**Hand-over note: visit to a university robotics laboratory**

The group studies walking, balance, force control and vision. They want a full-size research humanoid robot on a tether. They need one, and we should plan on one a year.

**Motion**
- 29 powered axes, grippers included. Each foot and each hand must be able to move and turn in all directions independently, within the joints' ranges.
- Knees bend to 110 degrees, held in a two-legged squat. A thigh lifts 100 degrees forward.
- It stands on one leg for 10 seconds and walks for 5 minutes without a rest.
- Each hand holds 1 kg with the arm stretched out, and grips objects up to 70 mm wide.

**Size:** between 1.4 and 1.85 m tall, and 130 kg at the most.

**Sensing:** forces and moments in all directions at both feet and both hands, and stereo vision. They must be able to take the camera pair out and put it back without calibrating it again.

**What it connects to**
- Their supply gives 48 V, 80 A for the motors and 24 V, 7 A for the logic. Nothing larger can be installed.
- Their overhead hoist has two slings with hooks. The robot hangs in it whenever it is switched off.

**Safety:** the operator's stop button must take the motor power away, and power may return only after a deliberate reset.

**Surroundings:** a dry, heated room with a flat floor.

**Upkeep:** students will take it apart with ordinary hand tools. The group has a three-axis mill and a lathe, and wants to remake a broken limb piece itself.

**Money:** 300,000 euros for parts, making and assembly.

On our side, we are a general machine builder. We have our own machining and assembly, and the usual outside firms for castings, welding, sheet metal, mouldings, printing, gears, electronics and coating.

**Design reasoning**

**Weight on one leg**

I start with a mass budget, because it sets every torque. My estimate is 20 kg a leg, 9 for the pelvis, 32 for the trunk, 11 for the controller, 9 an arm and 4 for the head: 114 kg. The hips are 180 mm apart. On one leg the body's weight hangs 90 mm inside the standing hip, so the roll axis carries 114 × 9.81 × 0.09 = 101 N m. I use 105 to allow for sway. At the 130 kg limit it would be 115.

The squat sets the knee. With 280 mm from hip to knee and 270 from knee to ankle, a knee bent to 110 degrees stands about 225 mm off the line from hip to ankle. Each leg holds half of the 98 kg above the knees: 49 × 9.81 × 0.225 = 108 N m. Lifting a thigh level with the shank hanging takes 9.81 × (6 × 0.14 + 8 × 0.28) = 30 N m at the hip.

A 150 W brushed motor gives 0.18 N m. Through a 160:1 strain wave reducer at 70 % efficiency that is 20 N m, far too little. A toothed belt from 24 to 72 teeth triples it to 60. The belt also moves the motor off the axis. In line, motor and encoder would stand 89 mm beyond the joint's plate; the cap over the belt's large pulley stands 25. So nearly every joint is the same unit: motor beside the axis, belt, pulley, reducer.

| Axis | Rated N m | Peak N m |
|---|---|---|
| Hip yaw / roll / pitch | 25 / 60 / 45 | 100 / 176 / 151 |
| Knee, two motors | 108 | 176 |
| Ankle pitch / roll | 37 / 45 | 126 / 87 |
| Waist | 40 | 134 |
| Shoulder, both axes | 40 | 92 |
| Arm twist / elbow | 16 / 30 | 54 / 54 |

One motor at the knee would give 60 against 108, so it gets two on one pulley, and the reducer becomes the limit. At hip roll a size 20 reducer peaks at 92 N m, short of the 105; size 25 peaks at 176. Its single motor then works at 1.75 times its rating. A second motor on each hip would cure that, but the supply forbids it. All the motors together rate 3,698 W, or 77 A at 48 V before losses, and two more of 150 W would need 83 A. I accept the overload and let the amplifiers limit it by time.

**Axes that meet in a point**

The three hip axes meet in one point, and so do the two at the ankle. Stacking the ankle's reducers, with bodies 86 and 72 mm across, would raise it by at least 79 mm. Instead a square frame, the cross, takes one reducer's output on its side wall and the other's on its rear wall. The opposite walls carry pins that run in ball bearings. This far-side support matters: the 105 N m at the hip becomes a couple of about 1.2 kN over the 85 mm between the bearings, which the reducer's own bearing would otherwise take as pure tilting.

For the limbs I compare castings with bolted plates. For one robot a pattern never pays, and the students could not remake a casting. So the limbs are mostly 4 to 14 mm plates of 7075-T6, milled from two sides, with threads in their edges and 4 mm dowels where they meet. The crosses and the wrist hub come from blocks, and the upper arm's drum and tube from the lathe. Where shape allows, one piece serves both sides: the shank plate has an idler hole for either leg. The price aim also decides the trunk. Its front frame and back plate, 386 × 481 mm, are laser cut from 8 mm 6061 instead of milled. The chest cover is ABS formed over a simple tool, and the helmet is printed in nylon powder.

**Thirty-one motors, one tether**

There are 31 motors, two of them extra at the knees. With amplifiers in a cabinet, the tether would need 62 motor cores. I put the amplifiers in the trunk, standing on the back plate, which takes their heat: thirteen on each side and five in the middle. The tether then carries one 48 V pair, the 24 V, the stop loop and data. A board spreads the 48 V through twelve 20 A fuses. The bought real-time controller hangs behind on two rails that leave 44 mm for cables. Its 150 W and 6 W for each of two contactor coils take 162 / 24 = 6.75 A of the 7, and the rest is left for the relays.

The stop button opens a two-channel relay that drops the contactor and latches until it is reset. One welded contact would keep the motors live, so a second contactor stands in series at the tether's far end, in the stop button's box, which we supply and the model leaves out. The relay drops both, and takes a reset only while both show their poles open. A shunt regulator holds the bus at 54 V while the joints brake.

Cables run in bundles with a loop at each joint, held by 24 rubber-lined clips. Each loop is meant to be long enough for the range of the joints it passes, and has to be tried over all of it.

**Feet, hands and head**

The ankle sensor measures 1,980 N and 60 N m. At a weight of 1,118 N that is a pressure centre up to 54 mm from the ankle, though the foot's rubber bands reach 109 mm ahead of it and 106 behind. I keep the gait inside 54 mm and specify a sensor that bears four times its range.

Each arm has six axes and a gripper. Stretched out, the load sits 647 mm from the shoulder: 6 N m, plus about 23 for the arm itself, against 40 rated. The gripper's pinion drives two racks 40 mm each way and presses with 28 N a side. With rubber at a friction of 0.5 that holds 28 N, against 10 for the load.

Both cameras sit on one shelf that slides out of the helmet's front, so they never move against each other.

**Putting it together and taking it apart**

Pulley and bearings go on the input shaft first, and the shaft slides into its plate. A screw in the shaft's end holds the reducer's wave generator, so a key undoes it; glue would not allow that. Then come reducer, belt and cap. Of the body, the pelvis comes first, with the yaw drives, the waist drive and the trunk's floor. Each leg closes from the foot upward and hangs on its yaw drive. Next come the trunk's back, shoulders and deck, then controller, front frame, arms and head, and the covers last. For zeroing, the robot hangs in the hoist while 4 mm pins go through reamed holes at most joints.

**Check against the note**

- 29 axes: met; six a leg, six an arm, two grippers, waist and two in the neck.
- Height: met, 674 + 197 + 481 + 138 + 154 = 1,644 mm. Mass: met at 114 kg, to be confirmed on the scales.
- Knee 110 degrees: the bend is met, range 135; holding the squat is to be tested, but it takes all of the reducer's 108 N m on estimated masses, so a larger knee reducer or a lighter body has to be worked out first. Thigh 100 degrees: met, range 128.
- One leg for 10 s, walking for 5 minutes: to be tested. I estimate 15 s and 10 minutes before the hip roll amplifier cuts back.
- 1 kg a hand: met at the shoulder on estimated masses; to be tested with the wrist bent sideways, where the forearm twist has only 4 N m. Grip of 70 mm: met, 80.
- Force sensing: met at the hands, where 1 kg puts 10 N and 1 N m on a sensor for 200 N and 5 N m; met at the feet, but only within those 54 mm at full weight. Covering all 109 mm takes 1,118 × 0.109 = 122 N m and a dearer sensor; does the group need it?
- Cameras: met, since the pair stays on its shelf.
- Supply: not shown for the motors. The 77 A leave out the amplifiers' losses, so the true draw has to be worked out against the 80. The 24 V side is to be checked: 6.75 A leaves the relays 0.25 A. The axes cannot all pull their peaks at once, so the controller needs a limit on their total current, which is still to be written.
- Hoist: met at rest, with two M8 eyes: 57 kg on each, against the 140 that DIN 580 allows upright. For that the slings must hang 306 mm apart; can the group's do so? Since the slings stay on in work, the head may pan only 60 degrees each way.
- Stop and reset: to be tested, with each contactor held closed in turn. A safe stop is missed: there are no brakes, so a stopped robot sinks into its slings and must never work without them. A switch at each eye has to bar the reset until its sling is taut, and the hooks need latches that only a tool opens. How to build both has to be worked out, and so has the jerk on one eye, if it catches the whole robot.
- Dry room: met; the open belts allow nothing else. Safety for fingers is missed: the belts can catch them, even through the chest cover's windows. All within reach need guards, whose shapes and clearance over the joints' full range have to be worked out.
- Hand tools: met for everything screwed, except in the grippers. Bearings pressed on the far-side pins would need a puller, so the journals of the pins and the shoulder lids are turned 0.01 mm under the bore. A disc on each journal's end keeps the bearing's inner ring on; with its M4 screw undone, the journal slides out. The bearings on the input shafts and wrist hubs are still pressed on; they need a looser fit, or a puller supplied with the robot. The grippers are missed: their jaws run on rods glued into the palm, and a glued pinion hides the motor's screws. How to hold rods and pinion with screws has to be worked out. Own repair: met for the limbs' milled and turned pieces, if the group's mill takes the thigh plate's 394 mm, which we must ask; the belt pulleys and the grippers' racks and pinions also need a tooth cutter.
- 300,000 euros: not costed; parts, making and assembly have to be priced before release. Laser-cut trunk plates, shared pieces, three motor sizes with one face and almost no tooling serve it.

**Falls and fingers**

The model that follows has no sling switches, hook latches or belt guards. They hold up its release, and so does the sum for the jerk on one eye.

design.py (build123d, millimetres) builds the pieces and their assembly, and ends with product, the parts list, where each made piece names the folder of its shop programs. Part 1 of 6:

FILE: design.py
"""A tethered full-size research humanoid with 29 axes.

The robot faces -x. Each link is modelled about its own joint, for the right side, where +y points outward.
"""

import math
from collections import defaultdict, namedtuple
from contextlib import contextmanager
from functools import cache

from build123d import *


X, Y, Z = Vector(1, 0, 0), Vector(0, 1, 0), Vector(0, 0, 1)

# ---------------------------------------------------------------- skeleton and pose
ANKLE_HEIGHT, SHANK, THIGH = 124, 270, 280
HIP_Y = 90  # half the hips' spacing
WAIST_RISE = 197  # hip axes to the underside of the trunk
TRUNK_HEIGHT, TRUNK_HALF_WIDTH, TRUNK_INSIDE = 481, 193, 86
SHOULDER_Y, SHOULDER_RISE, SHOULDER_TILT = 295, 454, 15
UPPER_ARM, FOREARM = 219, 255
NECK_RISE = 138  # deck to tilt axis
LEG_LEAN, ARM_SWING, ARM_LIFT, ELBOW_BEND, JAW_GAP = 1.5, -5.5, -1, 33.5, 40

# ---------------------------------------------------------------- screws
CLEARANCE = {2: 2.4, 2.5: 2.9, 3: 3.4, 4: 4.5, 5: 5.5, 6: 6.6, 8: 9}
COUNTERBORE = {2.5: 5, 3: 6.5, 4: 8, 5: 9.5, 6: 11, 8: 14}
PITCH = {2: 0.4, 2.5: 0.45, 3: 0.5, 4: 0.7, 5: 0.8, 6: 1, 8: 1.25}
CAP_HEAD = {2.5: (4.5, 2), 3: (5.5, 2.5), 4: (7, 3), 5: (8.5, 4), 6: (10, 5), 8: (13, 6)}  # ISO 4762: head, key
BUTTON_HEAD = {3: (5.7, 2), 4: (7.6, 2.5)}  # ISO 7380: head, key
FLUSH_HEAD = 2.24  # ISO 10642: head over thread diameter
LEAD_IN = 0.5
PILOT_PLAY = 0.04
DOWEL_D, DOWEL_FIT, DOWEL_DEPTH = 4, 0.02, 6  # ISO 8734, hardened: tight in the outer plate, free in the edge under it
DOWEL_SLOT = 1  # in each edge that meets the front frame or back plate, the second dowel has a slot this much longer than wide
# Screws in metal go in with medium threadlocker; those on the gears' outputs are of class 12.9, at the gear maker's torque.
# Zeroing, in the hoist: a 4 mm pin through a pair of reamed holes holds hip roll, hip pitch, knee, ankle, waist or elbow at zero, and two pins in line mark the arm's twist.
# A straightedge across both hip plates gives the hips' yaw; shoulders, wrists and neck are squared by their milled faces. The encoder's nearest index then fixes the count.
ZERO_RADIUS = 20  # from an axis to its zeroing holes

# points lie on the face where the screws go in; way points to the driver; thick is all that is clamped, sunk the counterbore
Fixing = namedtuple("Fixing", "points way d length thick sunk head dowels", defaults=(0, "cap", ()))


def ring(centre, way, circle, angles, x_dir=None):
    """Points on a bolt circle."""
    plane = Plane(centre, x_dir=x_dir or (Y if abs(way.X) > 0.9 else X), z_dir=way)
    return [plane.from_local_coords(Vector(circle / 2, 0).rotate(Axis.Z, a)) for a in angles]


def dowelled(fixing, apart=0):
    """Adds dowels to a row of screws: two so far apart where it carries an axis's torque, else one in its first gap and one in its last."""
    p = [Vector(point) for point in fixing.points]
    if apart:
        return fixing._replace(dowels=[(p[0] + p[-1] + (p[-1] - p[0]).normalized() * s * apart) / 2 for s in (-1, 1)])
    return fixing._replace(dowels=[(p[k] + p[k + 1]) / 2 for k in sorted({0, len(p) - 2})])


def carried(fixing, place):
    """A fixing as seen from another frame."""
    turn = Location((0, 0, 0), place.orientation)
    moved = lambda points: [(place * Pos(p)).position for p in points]
    return fixing._replace(points=moved(fixing.points), dowels=moved(fixing.dowels), way=(turn * Pos(fixing.way)).position)


def opposite(fixing, plane):
    """The same fixing on the other side of a plane."""
    flip = lambda v: v - plane.z_dir * 2 * v.dot(plane.z_dir)
    moved = lambda points: [plane.origin + flip(Vector(p) - plane.origin) for p in points]
    return fixing._replace(points=moved(fixing.points), dowels=moved(fixing.dowels), way=flip(fixing.way))


CORNERS = (45, 135, 225, 315)

# ---------------------------------------------------------------- bought drives
# Flanges and output faces to the Harmonic Drive CSF-2UH series. The wave generators are rigid and bored to order, with a flat for the catalogue's keyway
# Torque is the limit of the average and peak the repeated peak, in N m.
Gear = namedtuple("Gear", "size flange flange_t body length pilot circle bolt holes out_d out_circle out_bolt out_holes out_t torque peak grams ratio bore", defaults=(100, 8))
SIZE_25 = Gear(25, 107, 10, 86, 41, 67, 96, 5, 8, 58, 42, 8, 8, 16, 108, 157, 1500)
SIZE_20 = Gear(20, 93, 9, 72, 33, 56, 82, 5, 6, 45, 32, 6, 8, 13, 49, 82, 980)
SIZE_17 = Gear(17, 79, 8, 63, 33, 48, 71, 4, 6, 38, 27, 5, 6, 13, 39, 54, 680)
SIZE_14 = Gear(14, 73, 7, 56, 30, 38, 65, 4, 6, 31, 23, 4, 6, 12, 11, 28, 520)
SIZE_11 = Gear(11, 48, 6, 34, 28, 26, 41, 3, 4, 24, 16, 3, 6, 11, 8.9, 11, 165, bore=0)  # with an input shaft of its own; its faces are of no one maker
# On one leg the hip's roll axis and its yaw bearing carry 105 N m, so both take size 25. That is 1.75 times the roll motor's rated torque:
# its amplifier's I2t limit allows 15 s on one leg, and 10 minutes of walking at 70 N m rms.
GEARS = {
    "Ankle gear": SIZE_25, "Hip gear": SIZE_25._replace(ratio=120, peak=167), "Knee gear": SIZE_25._replace(ratio=160, peak=176),
    "Heel gear": SIZE_20._replace(ratio=120, peak=87), "Shoulder gear": SIZE_20._replace(ratio=160, peak=92), "Arm gear": SIZE_17._replace(ratio=120),
    "Tilt gear": SIZE_14, "Pan gear": SIZE_14._replace(bore=6), "Wrist gear": SIZE_11,
}
GEAR_PILOT, OUTPUT_PROUD, OUTPUT_RECESS, EFFICIENCY = 2, 3, 2, 0.7
# A gear's grease is kept in by an O-ring on its pilot, and on the shaft by a sealed bearing or a lip seal.
O_RING, O_RING_SQUEEZE, SEAL_D, SEAL_WIDTH = 1.5, 0.35, 12, 2
PILOT_RECESS = GEAR_PILOT + O_RING - O_RING_SQUEEZE

# Torque and peak in N m, the peak at 10 A. After maxon RE 40, RE 35 and RE 36, but with one face for all three
Motor = namedtuple("Motor", "watts d torque peak grams")
MOTORS = {"Motor 150": Motor(150, 40, 0.18, 0.6, 510), "Motor 90": Motor(90, 35, 0.1, 0.4, 370), "Motor 70": Motor(70, 36, 0.08, 0.3, 380)}
MOTOR_LENGTH, MOTOR_SHAFT, MOTOR_SHAFT_LENGTH, MOTOR_FLAT, MOTOR_PILOT, MOTOR_CIRCLE, MOTOR_THREAD = 71, 6, 20, 2.5, 15, 22, 7
MOTOR_RPM, MOTOR_FLAT_START = 7000, 8
ENCODER_D, ENCODER_LENGTH, ENCODER_LUG, PLUG_SIZE = 30, 18, 22, (9, 18, 12)
GEARHEAD_D, GEARHEAD_LENGTH, GEARHEAD_PILOT, GEARHEAD_CIRCLE, GEARHEAD_SHAFT, GEARHEAD_RATIO = 42, 70, 28, 35, 12, 74  # after maxon GP 42 C, its shaft shortened
GEARHEAD_TORQUE, GEARHEAD_PEAK = 15, 22
KEY_WIDTH, KEY_LENGTH, KEY_PROUD = 4, 14, 1.5  # DIN 6885 A, fitted in the gearhead's shaft
GRIP_MOTOR_D, GRIP_MOTOR_LENGTH, GRIP_MOTOR_PILOT, GRIP_MOTOR_CIRCLE, GRIP_SHAFT, GRIP_FLAT, GRIP_RATIO = 22, 60, 10, 17, 4, 1.5, 689

Bearing = namedtuple("Bearing", "name bore outside width lip")
INPUT_BEARING, LEG_BEARING, ARM_BEARING = Bearing("698", 8, 19, 6, 16), Bearing("6902", 15, 28, 7, 25), Bearing("6802", 15, 24, 5, 21.5)
PLATE_BEARING, BEARING_FLANGE = INPUT_BEARING._replace(name="F698"), (22, 1.5)  # flanged, so that its seat is bored in line with the gear's
WRIST_BEARING = Bearing("6707", 35, 44, 5, 41)
SPIGOT_D, SPIGOT_LENGTH, SPIGOT_TIGHT = 12, 7, 0.03  # axle pins
PIN_GAP, FORK_FLOAT, SHAFT_FLOAT = 5, 0.5, 0.2  # from a link to its far bearing; what is left free there, and on an input shaft
JOURNAL_TIGHT, SEAT_TIGHT = 0.008, 0.01  # bearing fits m5 and M7
JOURNAL_FREE = 0.01  # g6 on the far-side pins and the shoulder lids, which slide out of their bearings without a puller
PIN_DISC_D, PIN_DISC_THICK, PIN_DISC_GAP = 17, 1.5, 0.2  # screwed on a journal's end, just clear of the inner ring that it keeps on
PIN_DISC_FIXING = Fixing([(0, 0, PIN_DISC_THICK)], Z, 4, 10, PIN_DISC_THICK, head="button")
INPUT_TIGHT, SEAT_FREE, SHAFT_RELIEF = 0.004, 0.01, 0.01  # the input shafts' bearings: k5 and H7, over a shaft's end of g6

# ---------------------------------------------------------------- belt stages, HTD 3M
PLATE = 10
BELT_PITCH, BELT_WIDTH, BELT_THICK, PITCH_LINE = 3, 6, 1.2, 0.38
GROOVE_DEPTH, GROOVE_RADIUS, GROOVE_FLARE, TOOTH_RADIUS = 1.28, 0.9, 9, 0.3  # the H3M groove of ISO 13050
PINION_TEETH, PINION_WIDTH, PINION_FLANGE, PINION_LIFT = 24, 9, 26, 2.5
WHEEL_LIFT, WHEEL_WIDTH, WHEEL_BORE, WHEEL_FLAT, WHEEL_WEB = 3.5, 14, 10, 4.3, 8  # under the caps
WHEEL_SET_Z, WHEEL_HUB, WHEEL_RIM = WHEEL_LIFT + WHEEL_WIDTH / 2, 22, 5
SECOND_BELT, MOTOR_SUNK = 7, 6  # the knee's upper motor drives the outer belt
CAP_ROOM, CAP_HEIGHT, CAP_HORN, CAP_BRIM, CAP_MARGIN, MOTOR_EAR = 18, 25, 26, 8, 7, 22
CAP_TAPER, CAP_LIP, CAP_LIP_RADIUS = 8, 18.5, 3.5  # the hip cap's mouth narrows with the belt up to a lip, so that its thin wall ends bluntly
SHAFT_REACH, SHAFT_FLAT = 22, 3.5  # below the plate's face, into the wave generator
# A screw in the shaft's end draws the wave generator against a sleeve, and the sleeve against the bearing's inner ring; that sets its depth and takes its thrust both ways.
# The flat carries the torque, so the screw, which has threadlocker like all others, holds in either direction.
WAVE_HUB, SLEEVE_D, SLEEVE_LENGTH, END_GAP, END_WASHER = 13, 11, 3, 0.5, (4.3, 12, 1)  # the washer to ISO 7093
WAVE_FIXING = Fixing([(0, 0, -SHAFT_REACH - END_WASHER[2])], -Z, 4, 10, END_WASHER[2] + END_GAP, head="button")
PAN_MOTOR_SUNK, PAN_SET_Z = 2, -10  # the pan gear's wave generator seats on the step of the motor's shaft, and a set screw holds it on the flat
CAP_DOWEL = 4  # how far two dowels stand out of the plate, to centre a cap's bearing on the gear
IDLER_D, IDLER_STUD, IDLER_TOP = 20, 5, 17.5
NUT_FLATS, NUT_CHANNEL = 8, 6  # an idler's nut slides in a channel, so one key sets the belt
# Where no idler tightens a belt, the motor stands on a slide that two screws clamp in slots. Slide
SLIDE_THICK, SLIDE_FLOOR, SLIDE_RADIUS, SLIDE_SCREWS, SLIDE_EAR, SLIDE_TRAVEL, SLIDE_PLAY = 7, 4, 16, 16, 4, (-1, 2), 0.4
SLIDE_FIXING = Fixing([(0, s * SLIDE_SCREWS, SLIDE_THICK + SLIDE_FLOOR) for s in (-1, 1)], Z, 4, 10, SLIDE_FLOOR, head="button")
SLIDE_MOTOR_FIXING = Fixing(ring((0, 0, SLIDE_THICK), Z, MOTOR_CIRCLE, (0, 120, 240)), Z, 3, 12, SLIDE_THICK, head="flush")


def centres(belt, teeth):
    """From a large pulley to its motor, where a stock belt of this length runs without an idler."""
    spare, step = belt - (teeth + PINION_TEETH) * BELT_PITCH / 2, (teeth - PINION_TEETH) * BELT_PITCH / math.tau
    return (spare + math.sqrt(spare ** 2 - 8 * step ** 2)) / 4


def polar(radius, angle, u=0, v=0):
    return u + radius * math.cos(math.radians(angle)), v + radius * math.sin(math.radians(angle))


BRIDGE_REACH = centres(237, 48)
ABOUT_Z, ABOUT_X = Rot(0, 0, 180), Rot(180, 0, 0)
BRIDGE_SLIDE = Pos(BRIDGE_REACH, 0, CAP_ROOM + SLIDE_FLOOR + SLIDE_THICK) * ABOUT_X

# plane: on the plate's outer face, z along the axis to the pulleys, x to the motor; motors and idler are places in it; slide: the first motor stands on one
Drive = namedtuple("Drive", "plane gear teeth motor motors cap idler slide")
# slack and tight: how far its slot lets it go either way, which takes up about 2 mm of belt; without them it stands in a tapped hole; inside: it runs on the belt's teeth
Idler = namedtuple("Idler", "at slack tight inside", defaults=(0, 0, False))
Output = namedtuple("Output", "gear centre fixing")


def belt_drive(centre, way, gear, teeth, motor, motors, cap, idler=None, slide=False):
    plane = Plane(centre, x_dir=Vector(motors[0]) - Vector(centre), z_dir=way)
    local = lambda p: plane.to_local_coords(Vector(p))
    return Drive(plane, gear, teeth, motor, [local(p) for p in motors], cap, idler and idler._replace(at=local(idler.at)), slide or not idler)


def output_angles(gear):
    return range(0, 360, 360 // gear.out_holes)


def output(gear, centre, way, length, thick, sunk=0, angles=None):
    """A link's seat on a gear's output face: way points from that face through the link's wall. Without angles, every hole takes a screw."""
    g, centre = GEARS[gear], Vector(centre)
    return Output(g, centre, Fixing(ring(centre + way * thick, way, g.out_circle, angles or output_angles(g)), way, g.out_bolt, length, thick, sunk))


def reach(gear):
    """From a drive plate's outer face to the gear's output face."""
    return PLATE + GEARS[gear].length


def tip_radius(teeth):
    return teeth * BELT_PITCH / math.tau - PITCH_LINE


def cap_radius(gear):
    return gear.circle / 2 + CAP_MARGIN


def flange_angles(gear):
    """A gear flange's holes: those under the cap's wall, and the two in the belt's way."""
    every = [(k + 0.5) * 360 / gear.holes for k in range(gear.holes)]
    return every[1:-1], [every[0], every[-1]]


def cap_dowels(gear):
    """On the plate's face, between the cap's screws."""
    return ring((0, 0, 0), Z, gear.circle, [s * 2 * 360 / gear.holes for s in (-1, 1)])


# ---------------------------------------------------------------- leg
PITCH_FACE, HIP_ROLL_FACE, ANKLE_ROLL_FACE = 79, 92, 87  # outer faces of the pitch and roll plates
THIGH_INNER_REAR, THIGH_INNER_HOLLOW = 12, 60  # the inner plate's rear edge, and the radius that leads into it
THIGH_INNER, SHANK_INNER = -54, -58  # faces of the inner plates, toward the other leg; the ankle roll motor swings between the shank's
LEG_DISC, ROLL_DISC = 57, 48
PITCH_OUTPUT = output("Hip gear", (0, PITCH_FACE - reach("Hip gear"), 0), -Y, 16, 6, angles=(*CORNERS, 0, 180))
HIP_ROLL_OUTPUT = output("Knee gear", (HIP_ROLL_FACE - reach("Knee gear"), 0, 0), -X, 16, 8, 3, (*CORNERS, 180))
ANKLE_ROLL_OUTPUT = output("Heel gear", (ANKLE_ROLL_FACE - reach("Heel gear"), 0, 0), -X, 16, 8, angles=(*CORNERS, 0, 180))
FORK_FACE, FORK_RADIUS, FORK_ROUNDING = -47, 20, 12
CROSS_FRONT, THIGH_PIN, SHANK_PIN = (face + LEG_BEARING.width + PIN_GAP for face in (FORK_FACE, THIGH_INNER, SHANK_INNER))  # the faces that the pins stand on
CROSS_HEIGHT, CROSS_WALL, CROSS_FRONT_WALL, CROSS_PIN_WALL, CROSS_CORNER = 48, 8, 7, 12, 5.25
HIP_DECK, ANKLE_DECK, DECK_HALF_WIDTH = (61, 75), (-70, -56), 30  # the hip's top plate and the ankle's base, from the roll axis
CRANK_FACE, CRANK_FRONT_Z, CRANK_REAR_Z = -33, (40, 53), (39, 52)  # the hip's fork steps back, to let the pitch motor pass at full flexion
HIP_FORK_FIXING = dowelled(Fixing([(CRANK_FACE, y, sum(HIP_DECK) / 2) for y in (-10, 10)], -X, 5, 12, PLATE, 5))
ANKLE_FORK_FIXING = dowelled(Fixing([(FORK_FACE, y, sum(ANKLE_DECK) / 2) for y in (-12, 12)], -X, 5, 16, PLATE, 5))
HIP_ROLL_FIXING, ANKLE_ROLL_FIXING = (dowelled(Fixing([(face, y, sum(deck) / 2) for y in (-14, 0, 14)], X, 5, 16, PLATE, 5), apart=50)
                                      for face, deck in ((HIP_ROLL_FACE, HIP_DECK), (ANKLE_ROLL_FACE, ANKLE_DECK)))

HIP_ROLL_MOTOR, HIP_ROLL_IDLER, ANKLE_ROLL_MOTOR = (81, 109), (68, 47), (0, centres(318, 72))  # y, z
HIP_ROLL = belt_drive((HIP_ROLL_FACE, 0, 0), X, "Knee gear", 72, "Motor 150", [(HIP_ROLL_FACE, *HIP_ROLL_MOTOR)], "Leg cap", Idler((HIP_ROLL_FACE, *HIP_ROLL_IDLER), 3, 8))
ANKLE_ROLL = belt_drive((ANKLE_ROLL_FACE, 0, 0), X, "Heel gear", 72, "Motor 150", [(ANKLE_ROLL_FACE, *ANKLE_ROLL_MOTOR)], "Heel cap")

HIP_MOTOR, HIP_IDLER = (-16, -82), (-36, -52)  # x, z from the hip
KNEE_MOTORS, KNEE_IDLER = [polar(centres(330, 72), 99, v=-THIGH), (-25, -145)], (-40, -222)
on_plate = lambda x, z: (x, PITCH_FACE, z)
HIP_PITCH = belt_drive(on_plate(0, 0), Y, "Hip gear", 72, "Motor 150", [on_plate(*HIP_MOTOR)], "Hip cap", Idler(on_plate(*HIP_IDLER), 3, 5))
KNEE = belt_drive(on_plate(0, -THIGH), Y, "Knee gear", 72, "Motor 150", [on_plate(*m) for m in KNEE_MOTORS], "Leg cap", Idler(on_plate(*KNEE_IDLER), 3, 6), slide=True)
THIGH_WAIST = [(73, -178, -60), (93, -125, -80)]  # hollows in the rear edge, which let the knee fold
KNEE_SPOTFACE = 45
THIGH_MIDDLE = Plane.XZ.offset(-(PITCH_FACE + THIGH_INNER) / 2)
THIGH_WEB_Z, THIGH_WEB_X, FRONT_WEB_Z, WEB = -115, (-46, 3), (-190, -123), 8
THIGH_WEB_FIXING = dowelled(Fixing([on_plate(x, THIGH_WEB_Z) for x in (-38, -4)], Y, 4, 16, PLATE, 4))
FRONT_WEB_FIXING = dowelled(Fixing([on_plate(-51, z) for z in (-182, -131)], Y, 4, 16, PLATE, 4))
COVER_Z, SHEET = (-218, -85), 1.5
COVER_NOTCH = (42, 18)  # radius and depth: the straight top edge is hollowed, to clear the yaw gear at full flexion
COVER_FIXING = Fixing([(-LEG_DISC - SHEET, y, z) for y in (THIGH_INNER + PLATE / 2, PITCH_FACE - PLATE / 2) for z in (-210, -93)], -X, 4, 8, SHEET, head="button")

SHANK_TOP, SHANK_HALF_WIDTH, SHANK_FLARE, SHANK_ROUNDING = -70, 28, (71, -190, -40), 4
SHANK_FLUTES, FLUTE_Z, FLUTE_PITCH, FLUTE_WIDTH, FLUTE_DEPTH = 11, -122, 7, 3, 0.3
SPARE_D, THIGH_SPARES, SHANK_SPARE = 3, [(-39, -97), (-12, -105), (1, -124), (1, -161)], (0, -208)  # tapped holes for the laboratory's markers and probes
ANKLE_MOTOR_Z, ANKLE_IDLER = -107, (-18, -178)  # the idler only guides this belt; the motor's slide tightens it
ANKLE_PITCH = belt_drive(on_plate(0, -SHANK), Y, "Ankle gear", 72, "Motor 150", [on_plate(0, ANKLE_MOTOR_Z)], "Ankle cap", Idler(on_plate(*ANKLE_IDLER), inside=True), slide=True)
SHANK_MIDDLE = Plane.XZ.offset(-(PITCH_FACE + SHANK_INNER) / 2)
BRIDGE_Z, BRIDGE_THICK, SHANK_WEB_Z = -79, 12, -137
SHANK_STEP, SHANK_STEP_END = THIGH_PIN + PLATE - SHANK_INNER, -92  # the inner plate steps in to the knee here
BRIDGE_FIXING = dowelled(Fixing([on_plate(x, BRIDGE_Z) for x in (-21, 21)], Y, 5, 16, PLATE, 5), apart=23)
INNER_BRIDGE_FIXING = opposite(BRIDGE_FIXING, SHANK_MIDDLE)._replace(thick=SHANK_STEP, sunk=SHANK_STEP - 5)
SHANK_WEB_FIXING = Fixing([on_plate(x, SHANK_WEB_Z) for x in (-21, 21)], Y, 4, 16, PLATE, 4)
HUB_THICK, HUB_RADIUS = 12, 33
KNEE_OUTPUT = output("Knee gear", PITCH_OUTPUT.centre, -Y, 20, HUB_THICK - OUTPUT_RECESS)
HUB_FACE = KNEE_OUTPUT.centre.Y + OUTPUT_RECESS
HUB_FIXING = dowelled(Fixing([(x, HUB_FACE - HUB_THICK / 2, BRIDGE_Z - BRIDGE_THICK / 2) for x in (-19, 0, 19)], -Z, 6, 16, BRIDGE_THICK, 6))

FOOT_X, FOOT_WIDTH, FOOT_THICK, FOOT_POCKET, FOOT_RIM = (-122, 118), 150, 12, 6, 8
BAND_X, BAND_WIDTH, BAND_THICK = (-99, 96), 20, 2
FOOT_UNDER = BAND_THICK - ANKLE_HEIGHT
# A force sensor's rating is its measuring range: the gait keeps the centre of pressure within 54 mm of the ankle, and the sensor is chosen to bear four times its range unharmed.
ANKLE_SENSOR_D, ANKLE_SENSOR_CIRCLE = 76, 56
ANKLE_SENSOR_HEIGHT = ANKLE_DECK[0] - FOOT_UNDER - FOOT_THICK
SENSOR_TOP_FIXING = Fixing(ring((0, 0, ANKLE_DECK[1]), Z, ANKLE_SENSOR_CIRCLE, CORNERS), Z, 6, 16, ANKLE_DECK[1] - ANKLE_DECK[0], 7)
SOLE_FIXING = Fixing(ring((0, 0, FOOT_UNDER), -Z, ANKLE_SENSOR_CIRCLE, CORNERS), -Z, 6, 16, FOOT_THICK, 6)

# ---------------------------------------------------------------- pelvis, from the middle of the hip axes
PELVIS_FACE, PELVIS_X, PELVIS_HALF_WIDTH, PELVIS_TOP, PELVIS_TOP_THICK, PELVIS_TOP_HALF_WIDTH = 142, (-78, 88), 80, 180, 12, 120
PELVIS_RELIEF = 4  # under the front wall, for the thigh's cover at full flexion
YAW_MOTOR, YAW_BOSS, YAW_CLOCK = polar(centres(330, 72), 233, v=HIP_Y), 64, 22.5
YAW_IDLER = polar(61.5, 252, v=HIP_Y)  # set from below, by the key socket in its stud's end
HIP_YAW = {s: belt_drive((0, s * HIP_Y, PELVIS_FACE), Z, "Hip gear", 72, "Motor 90", [(YAW_MOTOR[0], s * YAW_MOTOR[1], PELVIS_FACE)], "Leg cap",
                         Idler((YAW_IDLER[0], s * YAW_IDLER[1], PELVIS_FACE), 4, 4)) for s in (1, -1)}
YAW_RISE = PELVIS_FACE - reach("Hip gear")
YAW_OUTPUT = output("Hip gear", (0, 0, YAW_RISE), -Z, 20, YAW_RISE - HIP_DECK[0], YAW_RISE - HIP_DECK[0] - PLATE, [YAW_CLOCK + a for a in range(-135, 135, 45)])
WALL_HEIGHT = PELVIS_TOP - PELVIS_TOP_THICK - PELVIS_FACE
WALL_X, WALL_SCREWS = (PELVIS_X[0] + PLATE / 2, PELVIS_X[1] - PLATE / 2), (-68, 0, 68)
WALL_FIXING = Fixing([(x, y, PELVIS_FACE - PLATE) for x in WALL_X for y in WALL_SCREWS], -Z, 4, 35, PLATE + WALL_HEIGHT, PELVIS_RELIEF + 3)
WAIST_OUTPUT = output("Knee gear", (0, 0, PELVIS_TOP - OUTPUT_RECESS), -Z, 20, PELVIS_TOP_THICK - OUTPUT_RECESS)
WAIST_ZERO = (-70, 112)

# ---------------------------------------------------------------- trunk, from the middle of its underside
FRAME, FLOOR_THICK, FLOOR_HALF_WIDTH, DECK_THICK, TRUNK_CHAMFER = 8, 12, 130, 10, (41, 54)
FRAME_FACE = TRUNK_INSIDE + FRAME
FRAME_BORDER = 36
WAIST_FACE = FLOOR_THICK + SIZE_25.flange_t + PLATE
WAIST = belt_drive((0, 0, WAIST_FACE), Z, "Knee gear", 48, "Motor 150", [(-BRIDGE_REACH, 0, WAIST_FACE)], "Waist bridge")
WAIST_FIXING = Fixing(ring((0, 0, WAIST_FACE + CAP_HEIGHT), Z, SIZE_25.circle, flange_angles(SIZE_25)[0], -X), Z, 5, 50, WAIST_FACE + CAP_HEIGHT - FLOOR_THICK, 5)
FLOOR_FIXING = dowelled(Fixing([(FRAME_FACE, y, FLOOR_THICK / 2) for y in (-120, -45, 45, 120)], X, 5, 16, FRAME))
DECK_FIXING = dowelled(Fixing([(FRAME_FACE, y, TRUNK_HEIGHT - DECK_THICK / 2 - 1) for y in (-135, -45, 45, 135)], X, 4, 16, FRAME))
SHOULDER = Pos(0, SHOULDER_Y, SHOULDER_RISE) * Rot(SHOULDER_TILT, 0, 0)
SWING_FACE = -131  # from the shoulder's centre, along the swing axis
SWING = belt_drive((0, SWING_FACE, 0), -Y, "Shoulder gear", 48, "Motor 150", [(-BRIDGE_REACH, SWING_FACE, 0)], "Shoulder bridge")
SHOULDER_FIXING = dowelled(Fixing([(FRAME_FACE, SWING_FACE + 4, z) for z in (-36, -12, 12, 36)], X, 4, 16, FRAME))
# The trunk's sides lean in above a knuckle, in the plane of the shoulder plate's outer face.
SLANT = Plane(SHOULDER * Pos(0, SWING_FACE + PLATE, 0))
LEAN = math.tan(math.radians(SHOULDER_TILT))
KNUCKLE_Z = SLANT.origin.Z - (TRUNK_HALF_WIDTH - SLANT.origin.Y) / LEAN
DECK_HALF = TRUNK_HALF_WIDTH - (TRUNK_HEIGHT - KNUCKLE_Z) * LEAN
PANEL_BOTTOM, PANEL_TOP, PANEL_WINDOW, PANEL_HOLE, PANEL_BEND = 54, 60, (-62, 62, 93, 280), 96, 1.5  # its top is measured from the swing axis
PANEL_MOUTH = 76  # lifted off the swing gear's flange, the panel slides down past the gear's body
PANEL_PIERCINGS = [(d, s * x, z) for s in (-1, 1) for d, xs, z in ((3, range(7, 50, 14), 81), (5, [72], 67), (5, [72], 78), (3, [72], 284)) for x in xs]  # d, x, z
PANEL_FIXING = Fixing([(s * (FRAME_FACE - FRAME / 2), TRUNK_HALF_WIDTH + SHEET, z) for s in (-1, 1) for z in (78, 193, 308)], Y, 3, 8, SHEET, head="button")
PANEL_UPPER_FIXING = carried(PANEL_FIXING._replace(points=[(s * (FRAME_FACE - FRAME / 2), SHEET, 0) for s in (-1, 1)]), SLANT.location)
EYE_AT, EYE_THREAD = (30, 153), 8  # the lifting eyes, their rings fore and aft to let the chin pass

CHEST_WALL, CHEST_ROUNDING = 3, 8
CHEST_FOOT = -FRAME_FACE - CHEST_WALL
CHEST_PROFILE = [(CHEST_FOOT, 20), (-127, 62), (-127, 204), (-163, 254), (-163, 384), (CHEST_FOOT, 462)]  # x, z
CHEST_HALF_WIDTH = (173, 150)  # at its foot and at its front
CHEST_FACETS = [((146, 20), (173, 56), (-127, 156, 66)), ((150, 462), (173, 376), (-163, 144, 382))]  # two points on the flange, one on the front
CHEST_SLOTS, CHEST_SLOT_PITCH, CHEST_SLOT_WIDTH, CHEST_SLOT_Z = 9, 30, 11, (81, 194)
CHEST_WINDOWS = [(32, 54, 122, 138), (216, 244, 140, 138), (403, 448, 132, 114)]  # z, z, half widths below and above
CHEST_SIDE_WINDOW = [(-110, 224), (-110, 352), (-143, 376), (-143, 262)]  # x, z
CHEST_FIXING = Fixing([(CHEST_FOOT, s * y, z) for s in (-1, 1) for y, z in ((100, 10), (184, 146), (184, 345), (105, 471))], -X, 4, 10, CHEST_WALL, head="button")

AMPLIFIER_SIZE, AMPLIFIER_SCREWS = (150, 100, 22), 35
STACK_Y, STACK_Z, STACK_PITCH, STACK_COUNT, MIDDLE_Z, MIDDLE_COUNT = 122, 67, 23, 13, 280, 5
RACKS = {
    **{name: [Pos(TRUNK_INSIDE, s * STACK_Y, STACK_Z + k * STACK_PITCH) * Rot(90 - s * 90, 0, 0) for k in range(STACK_COUNT)] for name, s in (("right", 1), ("left", -1))},
    "middle": [Pos(TRUNK_INSIDE, (k - MIDDLE_COUNT // 2) * STACK_PITCH, MIDDLE_Z) * Rot(90, 0, 0) for k in range(MIDDLE_COUNT)],
}
AMPLIFIER_PLACES = [place for rack in RACKS.values() for place in rack]
TERMINAL_X, TERMINAL_Z = (-142, -45), 2
# Every amplifier's terminals, by place and width. The command's has four poles
MOUTHS = {"48 V in": (-135, 6), "48 V on": (-123, 6), "tacho": (-111, 6), "ready": (-99, 6), "motor": (-87, 6), "monitor": (-75, 6), "command": (-58, 14)}
GRIP_SLOT = 9  # in each side rack, the gripper's own small amplifier
LEAD_Y, LEAD_HOLE = 61, 12  # from an amplifier's middle to the way of its motor and command cables through the back plate
FEEDS = {"right": (0, 2, 5, 7, 10), "left": (0, 2, 5, 7, 10), "middle": (0, 3)}  # the amplifiers that a fused feeder reaches; it loops on to those between
LEAD_HOLES = [(at * Pos(FRAME, LEAD_Y, TERMINAL_Z)).position for at in RACKS["right"] + RACKS["left"]]
AMPLIFIER_FIXING = Fixing([(at * Pos(FRAME, s * AMPLIFIER_SCREWS, 0)).position for at in AMPLIFIER_PLACES for s in (-1, 1)], X, 4, 16, FRAME)

# The electrics on the back plate and the floor
CABLE_SLOTS, CABLE_SLOT = (34, 362), (110, 18)  # heights; width and height
DECK_CABLE_HOLE, GROMMET = (22, -62, 20), 1.2
BOARD_SIZE, BOARD_THICK, BOARD_EDGE, SPACER = (100, 150), 1.6, 6, 10
BOARD = Plane((TRUNK_INSIDE - SPACER, 0, 138), x_dir=-Y, z_dir=-X).location
BOARD_SIDE, BOARD_END = (size / 2 - BOARD_EDGE for size in BOARD_SIZE)
OUTLET_Y, BOARD_STUDS, STUD_HEIGHT = (-48, -33, -18, 18, 33, 48), {1: (0, 15), -1: (0, -15)}, 11  # the studs by their pole
BOARD_TERMINALS = {  # x, y, mouth; an outlet goes by its rack and its first amplifier
    **{(rack, k): (s * BOARD_SIDE, y, 90 - s * 90) for rack, s in (("right", -1), ("left", 1)) for k, y in zip(FEEDS[rack], OUTLET_Y)},
    **{("middle", k): (s * BOARD_SIDE, OUTLET_Y[-1], 90 - s * 90) for k, s in zip(FEEDS["middle"], (1, -1))},
    "shunt": (-26, BOARD_END, 90), "precharge": (26, BOARD_END, 90), "coil": (12, BOARD_END, 90),
}
BOARD_FIXING = Fixing([(s * BOARD_SIDE, t * BOARD_END, BOARD_THICK) for s in (-1, 1) for t in (-1, 0, 1)], Z, 3, 6, BOARD_THICK, head="button")
SPACER_FIXING = carried(Fixing([(x, y, -SPACER - FRAME) for x, y, _ in BOARD_FIXING.points], -Z, 3, 12, FRAME), BOARD)
Unit = namedtuple("Unit", "at depth width height screws")
SWITCHGEAR = {name: Unit(Pos(TRUNK_INSIDE, y, 420), *sizes) for name, y, *sizes in (
    ("Main fuse", -38, 24, 28, 84, 34), ("Contactor", 14, 30, 36, 80, 30), ("Safety relay", 62, 50, 24, 84, 34), ("Shunt regulator", 106, 35, 42, 90, 38))}
SWITCHGEAR_FIXING = Fixing([(unit.at * Pos(FRAME, 0, s * unit.screws)).position for unit in SWITCHGEAR.values() for s in (-1, 1)], X, 4, 14, FRAME)
FUSE_STUDS, POLE_STUDS, STUD_LENGTH = [(0, 18), (0, -18)], [(-10, 28), (10, 28)], 8  # y, z: in and out
INLET, INLET_SIZE, INLET_SCREWS, INLET_HOLE, HOOD_TOP = Pos(FRAME_FACE, -88, 404), (40, 36, 64), 25, 26, 64
INLET_FIXING = carried(Fixing([(-FRAME, 0, s * INLET_SCREWS) for s in (-1, 1)], -X, 4, 14, FRAME), INLET)
SENSOR_FLANGE = 3
ATTITUDE_SENSORS = {"Rate gyro": ((-20, 95), (50, 46, 25)), "Inclinometer": ((-40, -95), (44, 32, 22)), "Accelerometer": ((35, -95), (24, 20, 20))}  # place, size
ATTITUDE_FIXING = Fixing([(x, y + s * (size[1] / 2 + 4), FLOOR_THICK + SENSOR_FLANGE) for (x, y), size in ATTITUDE_SENSORS.values() for s in (-1, 1)], Z, 3, 8, SENSOR_FLANGE)

PACK_X, PACK_HALF_WIDTH, PACK_Z, PACK_WALL = (138, 301), 160, (41, 464), 1.5
RAIL_Y, RAIL_THICK, RAIL_EAR, RAIL_FOOT = 146, 12, 9, 15
# The rails come off with the controller, by four screws from behind
RAIL_FIXING = Fixing([(PACK_X[0], s * RAIL_Y, z) for s in (-1, 1) for z in (23, 473)], X, 5, 16, PACK_X[0] - FRAME_FACE, PACK_X[0] - FRAME_FACE - RAIL_EAR)
PACK_FIXING = Fixing([(FRAME_FACE, s * RAIL_Y, z) for s in (-1, 1) for z in (65, 440)], -X, 5, 40, PACK_X[0] - FRAME_FACE, 14)
FAN_TRAY = (134, 280, 14)
PACK_RIVETS = [(22, 302), (22, 286), (22, 270), (22, 254), (122, 222), (122, 166), (92, 156), (136, 128), (60, 100), (92, 90), (60, 36), (24, 16), (141, 414), (141, 8)]  # from its lower front corner
PACK_FEET = [(151, 28), (151, 200), (151, 392)]
PACK_ROWS, PACK_COLUMNS, COMMAND_ROW, HOOD_DEPTH = (195, 228), (37, 108), 172, 32
PACK_PLUGS = [(x, s * y) for x in (COMMAND_ROW, *PACK_ROWS) for y in PACK_COLUMNS for s in (-1, 1)]
CARDS, CARD_PITCH = 10, 28  # processor, seven encoder cards, analogue input and output

# ---------------------------------------------------------------- shoulder and upper arm, from the shoulder's centre
YOKE_INSIDE, YOKE_RADIUS, YOKE_BASE, YOKE_BOSS, CHEEK = 43, 36, (-74, -62), 70, 8
SWING_END = SWING_FACE + reach("Shoulder gear")
SWING_OUTPUT = output("Shoulder gear", (0, SWING_END, 0), Y, 20, YOKE_BASE[1] - SWING_END, 15)
LIFT_FACE, LIFT_MOTOR, LIFT_IDLER = YOKE_INSIDE + PLATE, polar(centres(330, 48), 124), polar(73, 113)
LIFT = belt_drive((LIFT_FACE, 0, 0), X, "Shoulder gear", 48, "Motor 150", [(LIFT_FACE, *LIFT_MOTOR)], "Lift cap", Idler((LIFT_FACE, *LIFT_IDLER), 4, 4))
YOKE_SCREWS = (-28.5, -9.5, 9.5, 28.5)
LIFT_FIXING = dowelled(Fixing([(LIFT_FACE, sum(YOKE_BASE) / 2, z) for z in YOKE_SCREWS], X, 4, 16, PLATE, 4))
CHEEK_FIXING = dowelled(Fixing([(-YOKE_INSIDE - CHEEK, sum(YOKE_BASE) / 2, z) for z in YOKE_SCREWS], -X, 4, 12, CHEEK, 4))
DRUM_D, DRUM_X, DRUM_BORE, DRUM_SHROUD, DRUM_WEB, LID_THICK = 86, (-41, 31), 68, 76, 14, 6
LID_SPIGOT, LID_PLAY, LID_RIM = 3, 0.04, 0.2  # the lid slides into the drum's bore, and its rim clears the arm tube's saddle
LID_FIXING = Fixing(ring((DRUM_X[0], 0, 0), -X, (DRUM_D + DRUM_BORE) / 2, range(0, 360, 60)), -X, 3, 12, LID_THICK, head="flush")
LIFT_OUTPUT = output("Shoulder gear", (LIFT_FACE - reach("Shoulder gear"), 0, 0), -X, 20, DRUM_WEB - OUTPUT_RECESS)
TWIST_FACE = -120
TWIST = belt_drive((0, 0, TWIST_FACE), Z, "Arm gear", 48, "Motor 90", [(0, BRIDGE_REACH, TWIST_FACE)], "Twist bridge")
TUBE_D, TUBE_BORE, TUBE_TOP, TUBE_ROOF = 2 * cap_radius(SIZE_17), 60, -26, -55
TUBE_BOTTOM = TWIST_FACE + CAP_HEIGHT
TUBE_FIXING = dowelled(Fixing([(x, 0, TUBE_ROOF) for x in (-24, 5)], -Z, 6, 25, -TUBE_ROOF - DRUM_D // 2), apart=10)
TWIST_FLANGE = TWIST_FACE - PLATE - SIZE_17.flange_t
TWIST_FIXING = Fixing(ring((0, 0, TWIST_FLANGE), -Z, SIZE_17.circle, flange_angles(SIZE_17)[0], Y), -Z, 4, 50, TUBE_BOTTOM - TWIST_FLANGE)
BAR_FLAT, BAR_THICK, BAR_WIDTH, BAR_Z = 41, 4, 16, (-158, -56)  # a bar beside the twist drive, by which that axis is zeroed
BAR_FIXING = Fixing([(-BAR_FLAT - BAR_THICK, 0, z) for z in (-62, -80)], -X, 3, 10, BAR_THICK, head="flush")  # above the ends of the twist drive's tapped holes

# ---------------------------------------------------------------- elbow and forearm, from the elbow
ELBOW_INSIDE, ELBOW_HALF_WIDTH, ELBOW_BASE_THICK, ELBOW_CHEEK_RADIUS = 31, 26, 12, 22
TWIST_END = UPPER_ARM + TWIST_FACE - reach("Arm gear")
ELBOW_TOP = TWIST_END + OUTPUT_RECESS
TWIST_OUTPUT = output("Arm gear", (0, 0, TWIST_END), -Z, 12, ELBOW_BASE_THICK - OUTPUT_RECESS, 5)
ELBOW_FACE, ELBOW_MOTOR, ELBOW_IDLER = ELBOW_INSIDE + PLATE, (63, 25), (39, 39)
ELBOW = belt_drive((0, ELBOW_FACE, 0), Y, "Arm gear", 48, "Motor 150", [(ELBOW_MOTOR[0], ELBOW_FACE, ELBOW_MOTOR[1])], "Elbow cap",
                   Idler((ELBOW_IDLER[0], ELBOW_FACE, ELBOW_IDLER[1]), 3, 5))
ELBOW_FIXING = dowelled(Fixing([(x, ELBOW_FACE, ELBOW_TOP - ELBOW_BASE_THICK / 2) for x in (-12, 12)], Y, 4, 14, PLATE, 4), apart=42)
ELBOW_CHEEK_FIXING = dowelled(Fixing([(x, -ELBOW_INSIDE - CHEEK, ELBOW_TOP - ELBOW_BASE_THICK / 2) for x in (-12, 12)], -Y, 4, 12, CHEEK, 4))
FOREARM_HALF, FOREARM_SIDE, FOREARM_SKIN, FOREARM_SKIN_X = 29, 6, 4, 24.5
FOREARM_TOP, FOREARM_SIDE_TOP, FOREARM_END, END_BLOCK = -42, -96, -212, 10
ELBOW_END = ELBOW_FACE - reach("Arm gear")
ELBOW_OUTPUT = output("Arm gear", (0, ELBOW_END, 0), -Y, 20, ELBOW_END + FOREARM_HALF, 15)
FOREARM_PANEL, FOREARM_PANEL_DEPTH = (-13, 13, -195, -104), 1.5  # a sunk field in the outer side
SPINE_ROOT, SPINE_ROOT_END = 13, -58  # the spine is this thick down to where the skins brace it
SKIN_SCREWS = {-1: (-48, -76, -104, -135, -194), 1: (-104, -135, -194)}  # into the spine, and into the side
SKIN_FIXING = Fixing([(FOREARM_SKIN_X + FOREARM_SKIN, s * (FOREARM_HALF - FOREARM_SIDE / 2), z) for s, row in SKIN_SCREWS.items() for z in row], X, 3, 10, FOREARM_SKIN, head="button")
SKIN_MIDDLE = Pos(FOREARM_SKIN_X + FOREARM_SKIN / 2, 0, 0)
END_FIXING = Fixing([(x, FOREARM_HALF, FOREARM_END + 6.5) for x in (-19.5, 0, 19.5)], Y, 3, 8, FOREARM_SIDE, 3)
WRIST_BOSS = 8
GEARHEAD_FIXING = Fixing(ring((0, 0, FOREARM_END - WRIST_BOSS), -Z, GEARHEAD_CIRCLE, CORNERS), -Z, 4, 12, WRIST_BOSS + END_BLOCK, WRIST_BOSS + 4)

# ---------------------------------------------------------------- wrist and hand, from the wrist
WRIST_RING_D, WRIST_RING_Z, WRIST_LUG, WRIST_LUG_RADIUS = 50, (28, 34), 10, 16
WRIST_BEARING_Z, WRIST_SLEEVE, WRIST_SLEEVE_TOP, WRIST_SHAFT_END = FOREARM + FOREARM_END - WRIST_BOSS, 23, 50, 32
HUB_END_FIXING = Fixing([(0, 0, WRIST_RING_Z[0])], -Z, 4, 12, WRIST_SHAFT_END - WRIST_RING_Z[0])  # draws the hub against the shaft's end
HAND_FACE, HAND_HALF_WIDTH, HAND_PLATE_TOP, WRIST_MOTOR_Z = 32, 24, 27, -centres(156, PINION_TEETH)
HAND_PLATE_CORNER, HAND_PLATE_TOP_CORNER = 3, 6  # the top corners swing by under the forearm's boss
WRIST = belt_drive((0, HAND_FACE, 0), Y, "Wrist gear", PINION_TEETH, "Motor 90", [(0, HAND_FACE, WRIST_MOTOR_Z)], None)
WRIST_OUTPUT = output("Wrist gear", (0, HAND_FACE - reach("Wrist gear"), 0), -Y, 14, WRIST_LUG - OUTPUT_RECESS)
HAND_BASE_Z, WRIST_SENSOR_D, WRIST_SENSOR_HEIGHT, WRIST_SENSOR_CIRCLE, HAND_TOP_THICK = -72, 45, 16, 34, 8
HAND_TOP_Z = HAND_BASE_Z - WRIST_SENSOR_HEIGHT
HAND_BASE_FIXING = Fixing([(x, HAND_FACE, HAND_BASE_Z + PLATE / 2) for x in (-19, 19)], Y, 3, 14, PLATE, 3)
WRIST_SENSOR_FIXING = Fixing(ring((0, 0, HAND_BASE_Z + PLATE), Z, WRIST_SENSOR_CIRCLE, (0, 90, 180, 270)), Z, 3, 10, PLATE, 4)
HAND_TOP_FIXING = Fixing(ring((0, 0, HAND_TOP_Z - HAND_TOP_THICK), -Z, WRIST_SENSOR_CIRCLE, (0, 90, 180, 270)), -Z, 3, 10, HAND_TOP_THICK, 3)
HAND_SIDE, HAND_SIDE_HALF, HAND_SIDE_TOP, HAND_NOTCH, HAND_WINDOW = 6, 26, -74, 30, (28, 26, -125)
PALM_TOP, PALM_THICK, PALM_WIDTH, PALM_WALL, PALM_DEPTH = -149, 6, 62, 5, 23
HAND_SIDE_FIXING = Fixing([(x, HAND_HALF_WIDTH + HAND_SIDE, HAND_TOP_Z - HAND_TOP_THICK / 2) for x in (-20.5, 20.5)], Y, 3, 10, HAND_SIDE, 3)
PALM_UNDER = PALM_TOP - PALM_THICK
PALM_FIXING = Fixing([(x, s * (HAND_HALF_WIDTH + HAND_SIDE / 2), PALM_UNDER) for x in (-21, 21) for s in (-1, 1)], -Z, 3, 10, PALM_THICK, 3)
GRIP_MOTOR_FIXING = Fixing(ring((0, 0, PALM_UNDER), -Z, GRIP_MOTOR_CIRCLE, (90, 270)), -Z, 2.5, 6, PALM_THICK, 3)
JAW_STROKE, JAW_THICK, JAW_WIDTH, JAW_HEIGHT, JAW_RELIEF = 40, 16, 26, 15, 0.5
PAD_THICK, PAD_HEIGHT = 1, 5  # rubber, pressed with 28 N a side
ROD_D, ROD_X, ROD_PLAY = 5, 23, 0.02
BUSH_D, BUSH_LENGTH, BUSH_PLAY = 10, 15, 0.04  # LM5UU ball bushes, glued in while they sit on the rods
# Each jaw has a long carriage on an outer rod of its own, and the middle rod keeps it from rolling. The drive's peak, 56 N, at the tip of a 40 mm finger puts 80 N on a bush, which bears 206 N.
BUSH_SPAN, CARRIAGE_WIDTH, CARRIAGE_CORNER, FINGER_X = 40, 14, 3, 8.5
BUSHES, RODS = [(ROD_X, PAD_THICK), (ROD_X, PAD_THICK - BUSH_SPAN), (0, PAD_THICK)], (-ROD_X, 0, ROD_X)
MODULE, GRIP_TEETH, BACKLASH, RACK_THICK, RACK_BACK, RACK_TEETH = 1, 18, 0.1, 5, 17, 16
GUIDE_LENGTH, GUIDE_PLAY = 40, 0.05  # two ribs in the palm back the racks at the pinion
PINION_PLAY = 0.03  # for retaining compound
RACK_UNDER = PALM_UNDER - 1 - RACK_THICK
ROD_Z, JAW_UNDER = RACK_UNDER - 7, RACK_UNDER - JAW_HEIGHT
PALM_INSIDE = JAW_STROKE + JAW_THICK
RACK_FIXING = Fixing([(13.5, y, JAW_UNDER) for y in (4.5, 12.5)], -Z, 2.5, 12, JAW_HEIGHT, 7.5)

# ---------------------------------------------------------------- neck from the deck, head from the tilt axis
NECK_BASE_THICK, NECK_HALF_WIDTH, TILT_FACE = 12, 26, 43
PAN_OUTPUT = output("Pan gear", (0, 0, SIZE_14.length), Z, 12, NECK_BASE_THICK - OUTPUT_RECESS, 5)
NECK_UNDER = SIZE_14.length - OUTPUT_RECESS
PAN_FIXING = Fixing(ring((0, 0, TRUNK_HEIGHT - DECK_THICK), -Z, SIZE_14.circle, range(30, 360, 60)), -Z, 4, 16, DECK_THICK)
PAN_MOTOR_FACE = TRUNK_HEIGHT - DECK_THICK + PAN_MOTOR_SUNK

PAN_MOTOR_FIXING = Fixing(ring((0, 0, TRUNK_HEIGHT), Z, MOTOR_CIRCLE, (0, 120, 240)), Z, 3, 8, TRUNK_HEIGHT - PAN_MOTOR_FACE, 4.5)
TILT = belt_drive((0, TILT_FACE, NECK_RISE), Y, "Tilt gear", 48, "Motor 70", [(0, TILT_FACE, NECK_RISE - BRIDGE_REACH)], "Neck cap")
NECK_FIXING = dowelled(Fixing([(x, TILT_FACE, NECK_UNDER + NECK_BASE_THICK / 2) for x in (-20, 0, 20)], Y, 4, 14, PLATE, 4))
TILT_OUTPUT = output("Tilt gear", (0, TILT_FACE - reach("Tilt gear"), 0), -Y, 16, PLATE - OUTPUT_RECESS)
# Both cameras slide out of the helmet on their shelf, which a groove guides on the lug, and so keep their calibration.
SHELF_X, SHELF_HALF_WIDTH, SHELF_THICK, SHELF_GROOVE, LUG_RADIUS, CROWN_BAR_Z, CROWN_BAR = (-108, -44), 58, 8, 2, 20, 48, 6
SHELF_SEAT = SHELF_GROOVE - SHELF_THICK
SHELF_FIXING = Fixing([(x, 0, -LUG_RADIUS) for x in (-72, -54)], -Z, 4, 20, LUG_RADIUS + SHELF_SEAT)
CROWN_BAR_FIXING = dowelled(Fixing([(x, 0, CROWN_BAR_Z + CROWN_BAR) for x in (-10, 10)], Z, 4, 14, CROWN_BAR))
HELMET_FIXING = Fixing([(x, y, CROWN_BAR_Z) for x, y in ((52, -22), (52, 22), (-26, -26))], -Z, 4, 12, CROWN_BAR)
CAMERA_Y, CAMERA_X, CAMERA_WIDTH, CAMERA_HEIGHT, CAMERA_FRONT = 50, (-122, -44), 56, 52, 8
LENS_THREAD, LENS_PITCH, LENS_SPIGOT = 25.4, 0.794, 4  # C-mount
CAMERA_FIXING = Fixing([(x, s * CAMERA_Y, -SHELF_THICK) for s in (-1, 1) for x in (-92, -62)], -Z, 4, 10, SHELF_THICK, 4)

# The helmet's level sections: height, front, rear, half width. The crown's step runs on as a seam between two prints
HELMET_ROWS = [(-100, -146, 84, 78), (-75, -158, 90, 87), (-45, -159, 96, 93), (-10, -153, 104, 97), (30, -147, 105, 98), (60, -142, 101, 96), (88, -128, 94, 89)]
CROWN_ROWS = [(88, -128.5, 100, 90), (106, -112, 89, 81), (122, -92, 75, 69), (136, -68, 57, 53), (146, -43, 39, 35), (152, -20, 21, 17), (154, -4, 6, 4)]
HELMET_WALL, HELMET_RIM, HELMET_POST = 3, [(-150, -86), (100, -36)], 14
TILT_RANGE, CHIN_GAP = (-24, 30), 3  # the chin's tip is bevelled, to clear the trunk by this much when it looks down
EYE_SLOT = [(-170, -15), (-46, 0), (-32, 58), (-100, 60), (-138, 76), (-170, 82)]  # x, z
BROW_END = -62
EAR_LINE = (-6, 33, 29, 4, 1.5)  # the groove behind the eye slot: x, z, radius, width, depth

# ---------------------------------------------------------------- cable clips and ties
# Rubber-lined P-clips to DIN 3016 hold each bundle on both sides of a joint
CABLE_D, CLIP_WIDTH, CLIP_WALL, CLIP_TAB, POST, POST_D = 5, 10, 1.5, 2, 30, 10
TIE_WIDTH, TIE_THICK, TIE_HEAD = 4.8, 1.2, 6
MOTOR_TIE, HEEL_TIE = Pos(0, 0, 22), Pos(0, 0, 58) * Rot(0, 0, -50)  # from a motor's rear end to the tie that holds its leads; at the heel they pass beside the plate
PELVIS_CABLE_HOLE = (25, 0)  # for the yaw motors' leads
# seat: where its screw goes in; way: toward the driver; side: from the screw to the loop; count: the cables in it; post: the spacer under it
Clip = namedtuple("Clip", "link seat way side count post length", defaults=(0, 8))
PELVIS_EDGE = PELVIS_TOP - PELVIS_TOP_THICK / 2
CLIPS = {
    "heel": Clip("foot", (ANKLE_ROLL_FACE + CAP_HEIGHT, 0, 28), X, -Y, 1),
    "shank": Clip("shank", (SHANK_HALF_WIDTH, 40, BRIDGE_Z), X, -Y, 5),
    "thigh": Clip("thigh", (THIGH_INNER_REAR, THIGH_INNER + PLATE / 2, -150), X, Y, 11, POST, 40),
    "pelvis side": Clip("pelvis", (66, PELVIS_TOP_HALF_WIDTH, PELVIS_EDGE), Y, -Z, 2),
    "pelvis rear": Clip("pelvis", (PELVIS_X[1], 60, PELVIS_EDGE), X, -Z, 4),
    "back": Clip("trunk", (FRAME_FACE, 78, 22), X, -Z, 2),
    "lower rail": Clip("trunk", (131, RAIL_Y + RAIL_THICK / 2, 48), Y, -X, 12, POST, 40),
    "upper rail": Clip("trunk", (131, RAIL_Y + RAIL_THICK / 2, 195), Y, -X, 13, POST, 40),
    "arm": Clip("upper arm", (BAR_FLAT, 0, -66), X, -Z, 9),
    "forearm": Clip("forearm", (FOREARM_SKIN_X + FOREARM_SKIN, 0, -118), X, Y, 7, length=6),
    "hand": Clip("hand", (HAND_HALF_WIDTH, HAND_FACE - PLATE / 2, -23), X, -Y, 5),
    "neck": Clip("neck", (NECK_HALF_WIDTH, TILT_FACE - PLATE / 2, 46), X, -Y, 4),
    "deck": Clip("trunk", (58, -12, TRUNK_HEIGHT), Z, X, 4),
}


def clip_fixing(name):
    clip = CLIPS[name]
    return Fixing([Vector(clip.seat) + clip.way * (clip.post + CLIP_TAB)], clip.way, 4, clip.length, clip.post + CLIP_TAB, head="button")


def clip_place(clip):
    return Plane(Vector(clip.seat) + clip.way * clip.post, clip.side, clip.way).location


def clip_middle(bore):
    """Of a clip's loop, from its screw: x, z."""
    return CLIP_WIDTH / 2 + CLIP_WALL + bore / 2, CLIP_WALL + bore / 2


def core_count(count):
    """How many of a bundle's cables lie inside the others."""
    return (count > 6) + (count > 9) + (count > 11)


def bundle_d(count):
    """Across a bundle, squeezed to the whole millimetre."""
    around = count - core_count(count)
    return int(CABLE_D + 0.01 + (around > 1) * CABLE_D / math.sin(math.pi / around))


# ================================================================ features
DOWN, UP = (Align.CENTER, Align.CENTER, Align.MAX), (Align.CENTER, Align.CENTER, Align.MIN)


def wrap(*rounds):
    """The face inside a taut line that runs anticlockwise round circles (x, y, r): r = 0 is a corner, r < 0 a hollow."""
    runs = []
    for (x0, y0, r0), (x1, y1, r1) in zip(rounds, rounds[1:] + rounds[:1]):
        angle = math.atan2(y1 - y0, x1 - x0) - math.acos((r0 - r1) / math.hypot(x1 - x0, y1 - y0))
        normal = Vector(math.cos(angle), math.sin(angle))
        runs.append((Vector(x0, y0) + normal * r0, Vector(x1, y1) + normal * r1))
    with BuildSketch() as sketch:
        with BuildLine():
            for (start, end), (following, _) in zip(runs, runs[1:] + runs[:1]):
                Line(start, end)
                if (following - end).length > 1e-6:
                    TangentArc(end, following, tangent=end - start)
        make_face()
    return sketch.sketch


def polygon(points, radius=0):
    with BuildSketch() as sketch:
        with BuildLine():
            Polyline(*points, close=True)
        make_face()
        if radius:
            fillet(sketch.vertices(), radius)
    return sketch.sketch
